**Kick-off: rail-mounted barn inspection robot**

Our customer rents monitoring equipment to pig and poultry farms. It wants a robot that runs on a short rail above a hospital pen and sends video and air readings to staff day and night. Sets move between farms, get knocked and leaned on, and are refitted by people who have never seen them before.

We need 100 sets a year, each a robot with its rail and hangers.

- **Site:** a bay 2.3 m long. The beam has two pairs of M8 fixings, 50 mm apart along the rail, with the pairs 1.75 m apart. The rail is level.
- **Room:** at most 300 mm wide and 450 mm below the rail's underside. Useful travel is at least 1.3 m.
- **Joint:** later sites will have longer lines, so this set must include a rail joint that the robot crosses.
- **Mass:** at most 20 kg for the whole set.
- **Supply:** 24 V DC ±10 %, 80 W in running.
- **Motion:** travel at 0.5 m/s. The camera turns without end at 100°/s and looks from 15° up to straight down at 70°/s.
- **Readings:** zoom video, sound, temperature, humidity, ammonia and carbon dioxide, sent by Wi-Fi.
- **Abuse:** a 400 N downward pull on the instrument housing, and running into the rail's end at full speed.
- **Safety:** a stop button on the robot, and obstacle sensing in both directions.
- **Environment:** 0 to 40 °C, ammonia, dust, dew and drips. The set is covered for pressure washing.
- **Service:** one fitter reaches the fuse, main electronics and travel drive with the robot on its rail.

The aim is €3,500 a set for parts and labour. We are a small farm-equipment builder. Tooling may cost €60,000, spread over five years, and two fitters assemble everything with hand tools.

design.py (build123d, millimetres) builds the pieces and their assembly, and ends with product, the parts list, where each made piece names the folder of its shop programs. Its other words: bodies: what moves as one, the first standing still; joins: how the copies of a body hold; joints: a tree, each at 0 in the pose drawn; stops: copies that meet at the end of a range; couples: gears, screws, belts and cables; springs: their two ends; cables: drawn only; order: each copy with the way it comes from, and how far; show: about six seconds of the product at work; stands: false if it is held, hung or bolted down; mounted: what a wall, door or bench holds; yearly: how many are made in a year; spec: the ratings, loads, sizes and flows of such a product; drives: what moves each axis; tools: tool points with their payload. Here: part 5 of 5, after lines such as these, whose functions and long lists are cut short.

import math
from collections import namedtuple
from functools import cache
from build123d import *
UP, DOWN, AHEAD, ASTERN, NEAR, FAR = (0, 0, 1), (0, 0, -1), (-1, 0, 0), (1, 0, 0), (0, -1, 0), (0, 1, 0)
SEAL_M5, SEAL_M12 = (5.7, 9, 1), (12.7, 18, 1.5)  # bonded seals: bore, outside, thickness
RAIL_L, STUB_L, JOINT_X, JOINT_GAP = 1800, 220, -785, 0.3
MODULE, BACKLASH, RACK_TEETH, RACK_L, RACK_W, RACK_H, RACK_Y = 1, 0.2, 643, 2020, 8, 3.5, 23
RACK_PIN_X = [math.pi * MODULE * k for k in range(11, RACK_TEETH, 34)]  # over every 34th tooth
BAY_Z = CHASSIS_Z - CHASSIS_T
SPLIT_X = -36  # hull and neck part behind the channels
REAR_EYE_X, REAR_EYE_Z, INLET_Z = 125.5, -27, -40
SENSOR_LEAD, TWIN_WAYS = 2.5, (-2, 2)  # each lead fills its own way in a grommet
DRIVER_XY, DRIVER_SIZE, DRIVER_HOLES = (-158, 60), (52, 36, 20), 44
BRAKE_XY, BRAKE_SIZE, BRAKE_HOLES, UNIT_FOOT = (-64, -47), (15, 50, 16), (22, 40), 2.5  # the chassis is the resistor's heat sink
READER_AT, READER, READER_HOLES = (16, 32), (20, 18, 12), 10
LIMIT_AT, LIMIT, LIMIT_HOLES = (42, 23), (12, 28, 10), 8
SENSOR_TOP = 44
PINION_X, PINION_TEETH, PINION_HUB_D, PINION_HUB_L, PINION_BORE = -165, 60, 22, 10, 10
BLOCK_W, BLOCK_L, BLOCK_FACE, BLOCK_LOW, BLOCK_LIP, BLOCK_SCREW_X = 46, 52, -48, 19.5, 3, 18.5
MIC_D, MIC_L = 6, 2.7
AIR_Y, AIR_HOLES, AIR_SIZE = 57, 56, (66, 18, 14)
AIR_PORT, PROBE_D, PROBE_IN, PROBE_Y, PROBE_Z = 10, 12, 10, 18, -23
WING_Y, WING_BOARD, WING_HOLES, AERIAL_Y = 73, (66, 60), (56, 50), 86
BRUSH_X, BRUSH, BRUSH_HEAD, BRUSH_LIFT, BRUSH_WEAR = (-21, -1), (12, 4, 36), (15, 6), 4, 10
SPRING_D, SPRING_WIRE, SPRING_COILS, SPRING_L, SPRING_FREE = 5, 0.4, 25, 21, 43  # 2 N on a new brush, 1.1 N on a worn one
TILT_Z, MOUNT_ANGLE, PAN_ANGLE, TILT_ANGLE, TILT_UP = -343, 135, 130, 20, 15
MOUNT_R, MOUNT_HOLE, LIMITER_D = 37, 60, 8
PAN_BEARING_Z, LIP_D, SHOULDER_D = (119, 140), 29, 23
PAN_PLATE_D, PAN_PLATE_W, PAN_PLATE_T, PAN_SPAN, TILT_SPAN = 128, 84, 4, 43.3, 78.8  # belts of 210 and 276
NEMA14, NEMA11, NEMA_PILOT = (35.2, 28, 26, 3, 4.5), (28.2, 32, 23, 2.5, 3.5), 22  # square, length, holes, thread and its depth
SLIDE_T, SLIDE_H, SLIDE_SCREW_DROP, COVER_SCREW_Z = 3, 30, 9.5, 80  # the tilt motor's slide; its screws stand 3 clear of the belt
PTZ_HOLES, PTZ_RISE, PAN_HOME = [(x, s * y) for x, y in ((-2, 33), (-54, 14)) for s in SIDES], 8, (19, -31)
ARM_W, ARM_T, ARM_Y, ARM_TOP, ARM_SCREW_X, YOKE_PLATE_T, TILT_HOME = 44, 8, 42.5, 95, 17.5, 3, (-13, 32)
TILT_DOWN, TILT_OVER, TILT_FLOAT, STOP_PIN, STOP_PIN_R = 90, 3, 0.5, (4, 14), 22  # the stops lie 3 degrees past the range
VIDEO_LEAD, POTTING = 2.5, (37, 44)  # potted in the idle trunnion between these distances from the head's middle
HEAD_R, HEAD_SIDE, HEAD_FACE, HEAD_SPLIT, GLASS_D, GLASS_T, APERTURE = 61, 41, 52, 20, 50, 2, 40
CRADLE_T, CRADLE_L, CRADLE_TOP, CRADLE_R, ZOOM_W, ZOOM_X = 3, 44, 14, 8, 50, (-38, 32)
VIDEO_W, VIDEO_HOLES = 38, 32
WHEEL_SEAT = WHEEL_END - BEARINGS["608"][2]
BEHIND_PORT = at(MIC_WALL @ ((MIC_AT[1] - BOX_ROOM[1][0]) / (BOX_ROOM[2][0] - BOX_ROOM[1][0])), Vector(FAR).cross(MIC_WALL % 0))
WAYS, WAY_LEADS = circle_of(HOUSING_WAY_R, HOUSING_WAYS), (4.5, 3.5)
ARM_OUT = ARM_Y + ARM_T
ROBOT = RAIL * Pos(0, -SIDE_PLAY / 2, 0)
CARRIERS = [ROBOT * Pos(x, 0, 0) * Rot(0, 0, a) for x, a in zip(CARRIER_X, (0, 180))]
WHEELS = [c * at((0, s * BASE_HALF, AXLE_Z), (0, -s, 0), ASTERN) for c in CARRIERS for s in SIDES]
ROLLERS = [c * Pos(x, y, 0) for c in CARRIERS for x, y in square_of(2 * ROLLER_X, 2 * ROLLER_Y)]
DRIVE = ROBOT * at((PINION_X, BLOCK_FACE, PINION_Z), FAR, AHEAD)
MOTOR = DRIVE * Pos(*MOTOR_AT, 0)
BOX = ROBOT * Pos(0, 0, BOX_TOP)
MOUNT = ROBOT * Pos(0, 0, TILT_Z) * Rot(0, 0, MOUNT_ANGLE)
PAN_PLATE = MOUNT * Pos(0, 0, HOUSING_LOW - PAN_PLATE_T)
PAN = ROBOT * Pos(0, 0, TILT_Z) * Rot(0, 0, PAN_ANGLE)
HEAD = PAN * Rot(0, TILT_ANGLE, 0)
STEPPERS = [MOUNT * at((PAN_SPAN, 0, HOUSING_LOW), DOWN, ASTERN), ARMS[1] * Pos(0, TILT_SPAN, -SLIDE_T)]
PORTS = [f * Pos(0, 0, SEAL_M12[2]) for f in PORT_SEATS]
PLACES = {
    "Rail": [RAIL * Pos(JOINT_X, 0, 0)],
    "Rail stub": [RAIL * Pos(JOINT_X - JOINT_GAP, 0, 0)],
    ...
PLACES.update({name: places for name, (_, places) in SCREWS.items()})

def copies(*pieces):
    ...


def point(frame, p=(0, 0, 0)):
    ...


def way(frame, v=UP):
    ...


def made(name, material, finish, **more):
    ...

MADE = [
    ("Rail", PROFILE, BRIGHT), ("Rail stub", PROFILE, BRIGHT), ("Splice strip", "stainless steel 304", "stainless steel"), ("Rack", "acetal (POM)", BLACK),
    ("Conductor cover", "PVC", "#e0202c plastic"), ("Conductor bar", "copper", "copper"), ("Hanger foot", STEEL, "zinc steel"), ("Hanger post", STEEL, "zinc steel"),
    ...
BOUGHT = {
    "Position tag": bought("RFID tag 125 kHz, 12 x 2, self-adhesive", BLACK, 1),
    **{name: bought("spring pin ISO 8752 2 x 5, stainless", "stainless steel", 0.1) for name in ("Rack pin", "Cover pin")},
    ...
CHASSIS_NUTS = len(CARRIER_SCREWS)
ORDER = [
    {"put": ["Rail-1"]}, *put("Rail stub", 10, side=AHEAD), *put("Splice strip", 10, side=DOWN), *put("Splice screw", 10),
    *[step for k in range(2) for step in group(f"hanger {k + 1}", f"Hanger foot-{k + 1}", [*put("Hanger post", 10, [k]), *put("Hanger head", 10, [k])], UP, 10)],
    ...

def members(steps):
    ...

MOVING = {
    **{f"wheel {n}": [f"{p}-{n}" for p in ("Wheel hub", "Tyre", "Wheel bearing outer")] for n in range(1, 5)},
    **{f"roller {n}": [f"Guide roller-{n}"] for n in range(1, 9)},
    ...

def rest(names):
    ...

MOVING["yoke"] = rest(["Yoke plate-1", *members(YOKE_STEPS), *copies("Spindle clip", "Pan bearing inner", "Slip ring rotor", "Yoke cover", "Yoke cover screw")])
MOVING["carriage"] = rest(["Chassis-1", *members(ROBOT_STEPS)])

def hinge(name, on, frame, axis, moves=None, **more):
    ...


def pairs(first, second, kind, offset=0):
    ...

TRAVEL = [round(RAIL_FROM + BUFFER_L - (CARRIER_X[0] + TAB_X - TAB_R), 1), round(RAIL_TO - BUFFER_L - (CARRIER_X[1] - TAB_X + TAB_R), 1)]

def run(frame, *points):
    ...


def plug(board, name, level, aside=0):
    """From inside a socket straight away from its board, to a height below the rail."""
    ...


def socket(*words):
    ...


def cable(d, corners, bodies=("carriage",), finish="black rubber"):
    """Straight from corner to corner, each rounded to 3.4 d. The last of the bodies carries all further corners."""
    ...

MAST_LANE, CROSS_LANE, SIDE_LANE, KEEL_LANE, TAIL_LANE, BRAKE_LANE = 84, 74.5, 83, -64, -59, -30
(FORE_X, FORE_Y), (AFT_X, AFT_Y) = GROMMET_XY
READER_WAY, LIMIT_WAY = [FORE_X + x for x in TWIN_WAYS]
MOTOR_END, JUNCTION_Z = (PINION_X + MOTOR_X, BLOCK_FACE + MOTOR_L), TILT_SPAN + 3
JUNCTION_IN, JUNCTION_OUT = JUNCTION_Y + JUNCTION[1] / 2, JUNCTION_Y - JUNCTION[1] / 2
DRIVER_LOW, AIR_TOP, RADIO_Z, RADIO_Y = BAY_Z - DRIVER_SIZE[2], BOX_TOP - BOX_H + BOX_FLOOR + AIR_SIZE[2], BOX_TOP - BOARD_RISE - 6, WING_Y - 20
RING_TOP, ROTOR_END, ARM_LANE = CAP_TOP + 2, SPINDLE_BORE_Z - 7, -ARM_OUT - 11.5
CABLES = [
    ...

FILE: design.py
    cable(4.5, plug("Power board", "driver", -59) + run(ROBOT, (-208, 50, -59), (-172, 52, -59), (-172, 52, DRIVER_LOW))),
    cable(4.5, plug("Power board", "brake", KEEL_LANE) + run(ROBOT, (BRAKE_XY[0], BRAKE_LANE, KEEL_LANE), (BRAKE_XY[0], BRAKE_LANE, BAY_Z - BRAKE_SIZE[2]))),
    cable(3, plug("Control board", "driver", -48) + run(ROBOT, (-176, 68, -48), (-176, 68, DRIVER_LOW))),
    cable(4.5, run(ROBOT, (*MOTOR_END, -31), (MOTOR_END[0], 93.5, -31), (-142, 93.5, -31), (-142, DRIVER_XY[1] + DRIVER_SIZE[1] / 2, -31))),
    cable(2.5, run(ROBOT, (REAR_EYE_X - 22, 0, REAR_EYE_Z), (90, 0, REAR_EYE_Z), (55, 7, TAIL_LANE), (SPLIT_X, 7, TAIL_LANE), (-CROSS_LANE, 7, KEEL_LANE), (-200, 7, KEEL_LANE)) + socket("Control board", "rear eye", KEEL_LANE)),
    cable(SENSOR_LEAD, run(ROBOT, (-207, -51, 24), (LIMIT_WAY, -51, 24), (LIMIT_WAY, FORE_Y, 8), (LIMIT_WAY, FORE_Y, -51)) + socket("Control board", "front limit", -51)),
    cable(SENSOR_LEAD, run(ROBOT, (-243, -53, SENSOR_TOP - READER[1]), (-243, -53, 2), (-215, -78, 2), (READER_WAY, FORE_Y, 2), (READER_WAY, FORE_Y, -45)) + socket("Control board", "reader", -45)),
    cable(SENSOR_LEAD, run(ROBOT, (3, 53.5, SENSOR_TOP - LIMIT[1]), (3, 53.5, 2), (AFT_X, AFT_Y, 2), (AFT_X, AFT_Y, -45), (50, 11, TAIL_LANE), (SPLIT_X, 11, TAIL_LANE),
                           (-CROSS_LANE, 11, KEEL_LANE), (-195, 11, KEEL_LANE)) + socket("Control board", "rear limit", KEEL_LANE)),
    cable(6, plug("Control board", "trunk", -54) + run(ROBOT, (-170, SIDE_LANE, -54), (-CROSS_LANE, SIDE_LANE, -54), (-CROSS_LANE, 0, -50), (0, 0, -50), (0, 0, -156)) + socket("Sensor board", "trunk", -156)),
    cable(3, plug("Sensor board", "radio", -146) + run(ROBOT, (-28, 22, -146), (-17, 40, RADIO_Z), (-17, RADIO_Y, RADIO_Z))),
    cable(1.2, run(BOX, (0, AERIAL_Y, SEAL_M12[2] - 6), (0, AERIAL_Y, -10.2), (0, 108, -10.2), (0, 108, -19), (0, WING_Y + 20, -19))),
    cable(1.5, run(ROBOT, (-25, 22, -123), (-25, 22, -130), (-34, -22, -130), (-35, -22, -142), (-MOUNT_R, 0, -150), (-MOUNT_R, 0, -162)), finish="stainless steel"),
    cable(2, run(PORTS[0], (0, 0, -PROBE_IN), (0, 0, -21)) + run(ROBOT, (35, -PROBE_Y, -154), (35, 12, -154), (20, 12, -150)) + socket("Sensor board", "carbon dioxide", -143)),
    cable(2.5, run(PORTS[1], (0, 0, -PROBE_IN), (0, 0, -31.5)) + run(ROBOT, (22, 38, -151), (-41, 38, -151), (-41, -99, -146)) + socket("Sensor board", "climate", -146)),
    cable(2, plug("Sensor board", "ammonia", -143) + run(ROBOT, (39, -64, -143), (39, AIR_Y, -145), (-20, AIR_Y, -145), (-20, AIR_Y, AIR_TOP))),
    cable(2, run(BOX * BEHIND_PORT, (0, 0, MIC_L), (0, 0, 14)) + run(ROBOT, (-32, 24, -157), (-17, 24, -158), (-22, -72, -157)) + socket("Sensor board", "microphone", -148)),
    cable(3.5, run(ROBOT, (-22, 70, RADIO_Z), (-40, 70, RADIO_Z), (-40, 28, -133), (16, 26, -133), (14, 20, -158), (-2, 4, -163), (-2, 4, TILT_Z + RING_TOP)), finish="blue rubber"),
    cable(4.5, plug("Sensor board", "camera", -151) + run(ROBOT, (-5, -86, -151), (32, -88, -151), (34, -46, -151)) + run(MOUNT, (*WAYS[0], -151 - TILT_Z), (*WAYS[0], 149))
          + socket("Pan tilt board", "feed", TILT_Z + 137)),
    cable(3.5, run(MOUNT, (0, 0, RING_TOP), (0, 0, RING_TOP + 13), (*WAYS[1], RING_TOP + 13), (*WAYS[1], 149)) + socket("Pan tilt board", "ring", TILT_Z + 137)),
    cable(3, run(MOUNT, (PAN_SPAN - 6, NEMA14[0] / 2, 138), (PAN_SPAN - 6, 36, 138)) + socket("Pan tilt board", "motor", TILT_Z + 139)),
    cable(2, run(PAN_PLATE, (*PAN_HOME, PAN_PLATE_T + 3), (*PAN_HOME, 23)) + socket("Pan tilt board", "home", TILT_Z + 136)),
    # The slip ring's leads and the video lead end in SH plugs, which pass spindle and trunnion sideways.
    cable(3.5, run(PAN, (0, 0, ROTOR_END), (0, 0, JUNCTION_Z), (0, JUNCTION_IN, JUNCTION_Z)), ("yoke",)),
    cable(3, run(PAN, (9, JUNCTION_IN, JUNCTION_Z), (9, ARM_Y - SLIDE_T - NEMA11[1], JUNCTION_Z)), ("yoke",)),
    *[cable(0.9, run(PAN * Pos(aside, 0, 0), (-5, JUNCTION_OUT, JUNCTION_Z), (-5, ARM_LANE + 2, TILT_SPAN), (TILT_HOME[0], ARM_LANE + 2, TILT_HOME[1]), (TILT_HOME[0], -ARM_OUT - 3, TILT_HOME[1])),
            ("yoke",), f"{colour} rubber") for aside, colour in ((-0.9, "red"), (0, "black"), (0.9, "blue"))],
    cable(VIDEO_LEAD, run(PAN, (0, JUNCTION_OUT, JUNCTION_Z), (0, ARM_LANE + 2, TILT_SPAN), (0, ARM_LANE, 0))
          + run(HEAD, (0, -28.5, 0), (ZOOM_X[0] - 4, -28.5, 0), (ZOOM_X[0] - 4, -VIDEO_W / 2, 0)), ("yoke",) * 3 + ("head",)),
]

product = {
    "name": "Rail-hung barn inspection robot",
    "yearly": 100,
    "pieces": {**{name: piece for row in MADE for name, piece in made(*row).items()}, **BOUGHT},
    "bodies": {"rail": rest(members(ORDER)), "carriage": MOVING["carriage"], **MOVING},
    "joins": [
        *pairs("Hanger post", "Hanger foot", "weld"), *pairs("Hanger post", "Hanger head", "weld"),  # MIG fillets all round
        ["Tag holder-1", "Hanger clamp-1", "glue"], ["Position tag-1", "Tag holder-1", "glue"], ["Cover pin-1", "Rail stub-1", "press"], ["Cover pin-1", "Conductor cover-1", "press"],
        *[[c, other, "press"] for c, x in zip(copies("Rack pin"), RACK_PIN_X) for other in ("Rack-1", "Rail-1" if x > STUB_L else "Rail stub-1")],
        ["Deck-1", "Chassis-1", "glue"], ["Tail deck-1", "Chassis-1", "glue"],  # polyurethane sealant, which gives
        ["Twin grommet-1", "Deck-1", "glue"], ["Grommet-1", "Tail deck-1", "glue"],  # the same sealant, which shuts their slits
        ["Deck seal-1", "Deck-1", "glue"], ["Tail seal-1", "Tail deck-1", "glue"], *[[c, "Chassis-1", "glue"] for c in copies("Waist seal")],
        ["Cable putty-1", "Pan housing-1", "glue"], ["Lead potting-1", "Idle trunnion-1", "glue"], ["Head membrane-1", "Head back-1", "glue"], ["Desiccant-1", "Cradle-1", "glue"],
        *pairs("Tyre", "Wheel hub", "glue"), *pairs("Wheel bearing outer", "Wheel hub", "glue"), *pairs("Catch pin", "Cheek", "press"), *pairs("Track wiper", "Catch pin", "glue"),
        *[[c, "Drive shaft-1", "press"] for c in copies("Shaft bearing inner")], *[[c, "Pan spindle-1", "glue"] for c in copies("Pan bearing inner")],
        ["Tilt bearing outer-2", "Yoke arm-2", "glue"], ["Tilt stop pin-1", "Yoke arm-2", "press"], ["Tilt bearing inner-1", "Idle trunnion-1", "press"], ["Tilt bearing inner-2", "Tilt pulley-1", "press"],
        *[[c, "Chassis-1", "press"] for c in copies("Dowel") + copies("Clinch nut")[:CHASSIS_NUTS] + copies("Standoff")],
        *[[c, "Channel-1", "press"] for c in copies("Clinch nut")[CHASSIS_NUTS:]], *[[c, "Box lid-1", "press"] for c in copies("Blind standoff")],
        *[[c, "Pan plate-1", "press"] for c in copies("Short standoff")],
        # The inserts are melted in, and hold by their knurls
        *[[c, "Hull-1", "press"] for c in copies("Pillar insert")[:4] + copies("Lug insert")], *[[c, "Tail-1", "press"] for c in copies("Pillar insert")[4:]],
        *[[c, "Collector mast-1", "press"] for c in copies("Mast insert")], *[[c, "Far channel-1", "press"] for c in copies("Foot insert")],
        ["Home magnet-1", "Yoke plate-1", "glue"], ["Home magnet-2", "Head back-1", "glue"], ["Window-1", "Head front-1", "glue"], ["Microphone-1", "Rear box-1", "glue"],
        ["Slip ring rotor-1", "Pan spindle-1", "glue"],  # a bead of silicone, which gives, and can be cut
    ],
    "joints": [
        {"name": "travel", "type": "slide", "on": "rail", "moves": "carriage", "at": point(CARRIERS[0]), "axis": list(ASTERN), "range": TRAVEL},
        hinge("pan", "carriage", PAN * Pos(0, 0, PAN_BEARING_Z[0]), list(UP), "yoke"),
        hinge("tilt", "yoke", PAN, way(PAN, FAR), "head", range=[-TILT_UP - TILT_ANGLE, TILT_DOWN - TILT_ANGLE]),
        hinge("pinion", "carriage", DRIVE * Pos(0, 0, BLOCK_L / 2), list(FAR)),
        hinge("gearmotor output", "carriage", MOTOR, list(FAR)),
        hinge("pan rotor", "carriage", STEPPERS[0], list(UP)),
        hinge("tilt rotor", "yoke", STEPPERS[1], way(PAN, FAR)),
        *[hinge(f"wheel {k + 1}", "carriage", f * Pos(0, 0, WHEEL_SEAT + 3.5), list(FAR)) for k, f in enumerate(WHEELS)],
        *[hinge(f"roller {k + 1}", "carriage", f * Pos(0, 0, 2.5), list(UP)) for k, f in enumerate(ROLLERS)],
        *[{"name": f"brush {k + 1}", "type": "slide", "on": "carriage", "moves": f"brush {k + 1}", "at": point(f), "axis": list(FAR), "range": [-BRUSH_LIFT, 0]} for k, f in enumerate(PLACES["Brush"])],
    ],
    "stops": [
        {"joint": "travel", "at": TRAVEL[0], "between": ["Cheek-1", "Buffer-1"]}, {"joint": "travel", "at": TRAVEL[1], "between": ["Cheek-3", "Buffer-3"]},
        *[{"joint": f"brush {k + 1}", "at": end, "between": [f"Brush-{k + 1}", other]} for k in range(4) for end, other in ((-BRUSH_LIFT, "Collector mast-1"), (0, f"Conductor bar-{k // 2 + 1}"))],
    ],
    "couples": [
        {"follows": "pinion", "drive": "travel", "ratio": -360 / (math.pi * MODULE * PINION_TEETH), "between": ["Pinion-1", "Rack-1"]},
        {"follows": "gearmotor output", "drive": "pinion", "between": ["Drive pulley-2", "Drive pulley-1"], "belt": "Drive belt-1"},
        {"follows": "pan rotor", "drive": "pan", "between": ["Motor pulley-1", "Pan spindle-1"], "belt": "Pan belt-1"},
        {"follows": "tilt rotor", "drive": "tilt", "between": ["Motor pulley-2", "Tilt pulley-1"], "belt": "Tilt belt-1"},
        *[{"follows": f"wheel {n}", "drive": "travel", "between": [f"Tyre-{n}", "Rail-1"], "friction": True} for n in range(1, 5)],
        # The near rollers stand clear by the side play, and turn only when the robot sways.
        *[{"follows": f"roller {n}", "drive": "travel", "between": [f"Guide roller-{n}", "Rail-1"], "friction": True} for n, f in enumerate(ROLLERS, 1) if f.position.Y > 0],
    ],
    "springs": [{"copy": f"Brush spring-{k + 1}", "from": ["carriage", point(f)], "to": [f"brush {k + 1}", point(f, (0, 0, SPRING_L))]} for k, f in enumerate(PLACES["Brush spring"])],
    "drives": [
        {"joint": "travel", "by": ["Gearmotor-1", "Gearmotor shaft-1"], "rated": 49, "peak": 98, "speed": 500},
        {"joint": "pan", "by": ["Pan motor-1", "Pan motor shaft-1"], "rated": 0.35, "peak": 0.45, "speed": 100},
        {"joint": "tilt", "by": ["Tilt motor-1", "Tilt motor shaft-1"], "rated": 0.2, "peak": 0.26, "speed": 70},
    ],
    "tools": [{"on": "Zoom block-1", "at": point(HEAD, (HEAD_FACE, 0, 0)), "payload_kg": 0}],
    # Rails: 24 V +-10 %, 3.3 A and 5.8 A at the peak, from the site's supply by the end feed (8 A fuse), bars, brushes and collector plug (4 leads of 0.75 mm2) to the power board and its slow 5 A fuse;
    #   24 V for the drives, 2.7 A and 5 A at the peak, through the relay there; 12 V 1.5 A from its converter; 5 V 0.5 A from a converter on each of the other boards.
    #   Resettable fuses guard the thin branches: 0.5 A for button, lamps, limits and logic, 1.1 A for the steppers, 1.5 A on 12 V.
    # Braking: a chopper on the drives' side of the relay puts 8.2 ohms across them from 26.5 V (85 W, 3 J a stop), but only while they stand 1 V above the rail, so no supply can hold it on.
    #   The relay's rest contact does the same, so a stop or a dead rail brakes the motor. The resistor (4.5 mm lead) is bolted to the chassis;
    #   its thermal switch lies in the relay's coil circuit, so a shorted chopper or a pulled plug drops the relay.
    # Stop button (3 mm lead): its NC contact lies in the relay's coil circuit, so it cuts all three motors. The coil's other end is held only while the control board sends pulses,
    #   so a hung controller drops the relay too, and after a stop the drives stay off until the operator restarts them.
    # Gearmotor, 2.2 A and 4.5 A at its peak: the bought driver, set to hold 0.5 m/s, by a 4.5 mm lead with the phases, Hall sensors and encoder;
    #   the driver has its own 4.5 mm lead from the relay, and a 3 mm lead from the control board with RS-485 and both limit switches, each of which bars its own direction.
    # Control board (4.5 mm link): both limit switches, the tag reader and both obstacle sensors at its inputs, both lamps on its MOSFET.
    # Sensor board (6 mm trunk with drive 24 V, 12 V and RS-485): both gas sensors, the climate probe, the microphone (on a linear 5 V of its own), and the radio with its aerial.
    # Pan tilt board (4.5 mm lead): pan motor 0.8 A and pan home switch directly; tilt motor 0.67 A and tilt home switch by the slip ring and the yoke junction.
    # Slip ring: 12 V, 5 V, ground, four tilt phases, tilt home, and four ways of Ethernet from the radio to the video board. No holding brakes: the rail is level.
    # Every lead but those of the brushes and the tilt home switch is a sheathed cable with all the cores of its part.
    "cables": CABLES,
    "order": ORDER,
    "show": [
        {"light": True, "seconds": 0.3},
        {"move": {"travel": -400, "pan": 50, "tilt": -20}, "seconds": 1.4},
        {"move": {"pan": 150, "tilt": 25}, "seconds": 1.4},
        {"move": {"travel": 400, "pan": 90, "tilt": 65}, "seconds": 2},
        {"move": {"pan": -40, "tilt": 10}, "seconds": 1.4},
        {"move": {"travel": 0, "pan": 0, "tilt": 0}, "seconds": 1.2},
    ],
    "stands": False,
    "mounted": copies("Hanger head"),
    "spec": {"grams": 18800, "volts": 24, "watts": 80,
             "loads": [{"on": "Rear box-1", "newtons": 400, "way": list(DOWN)}]},
}
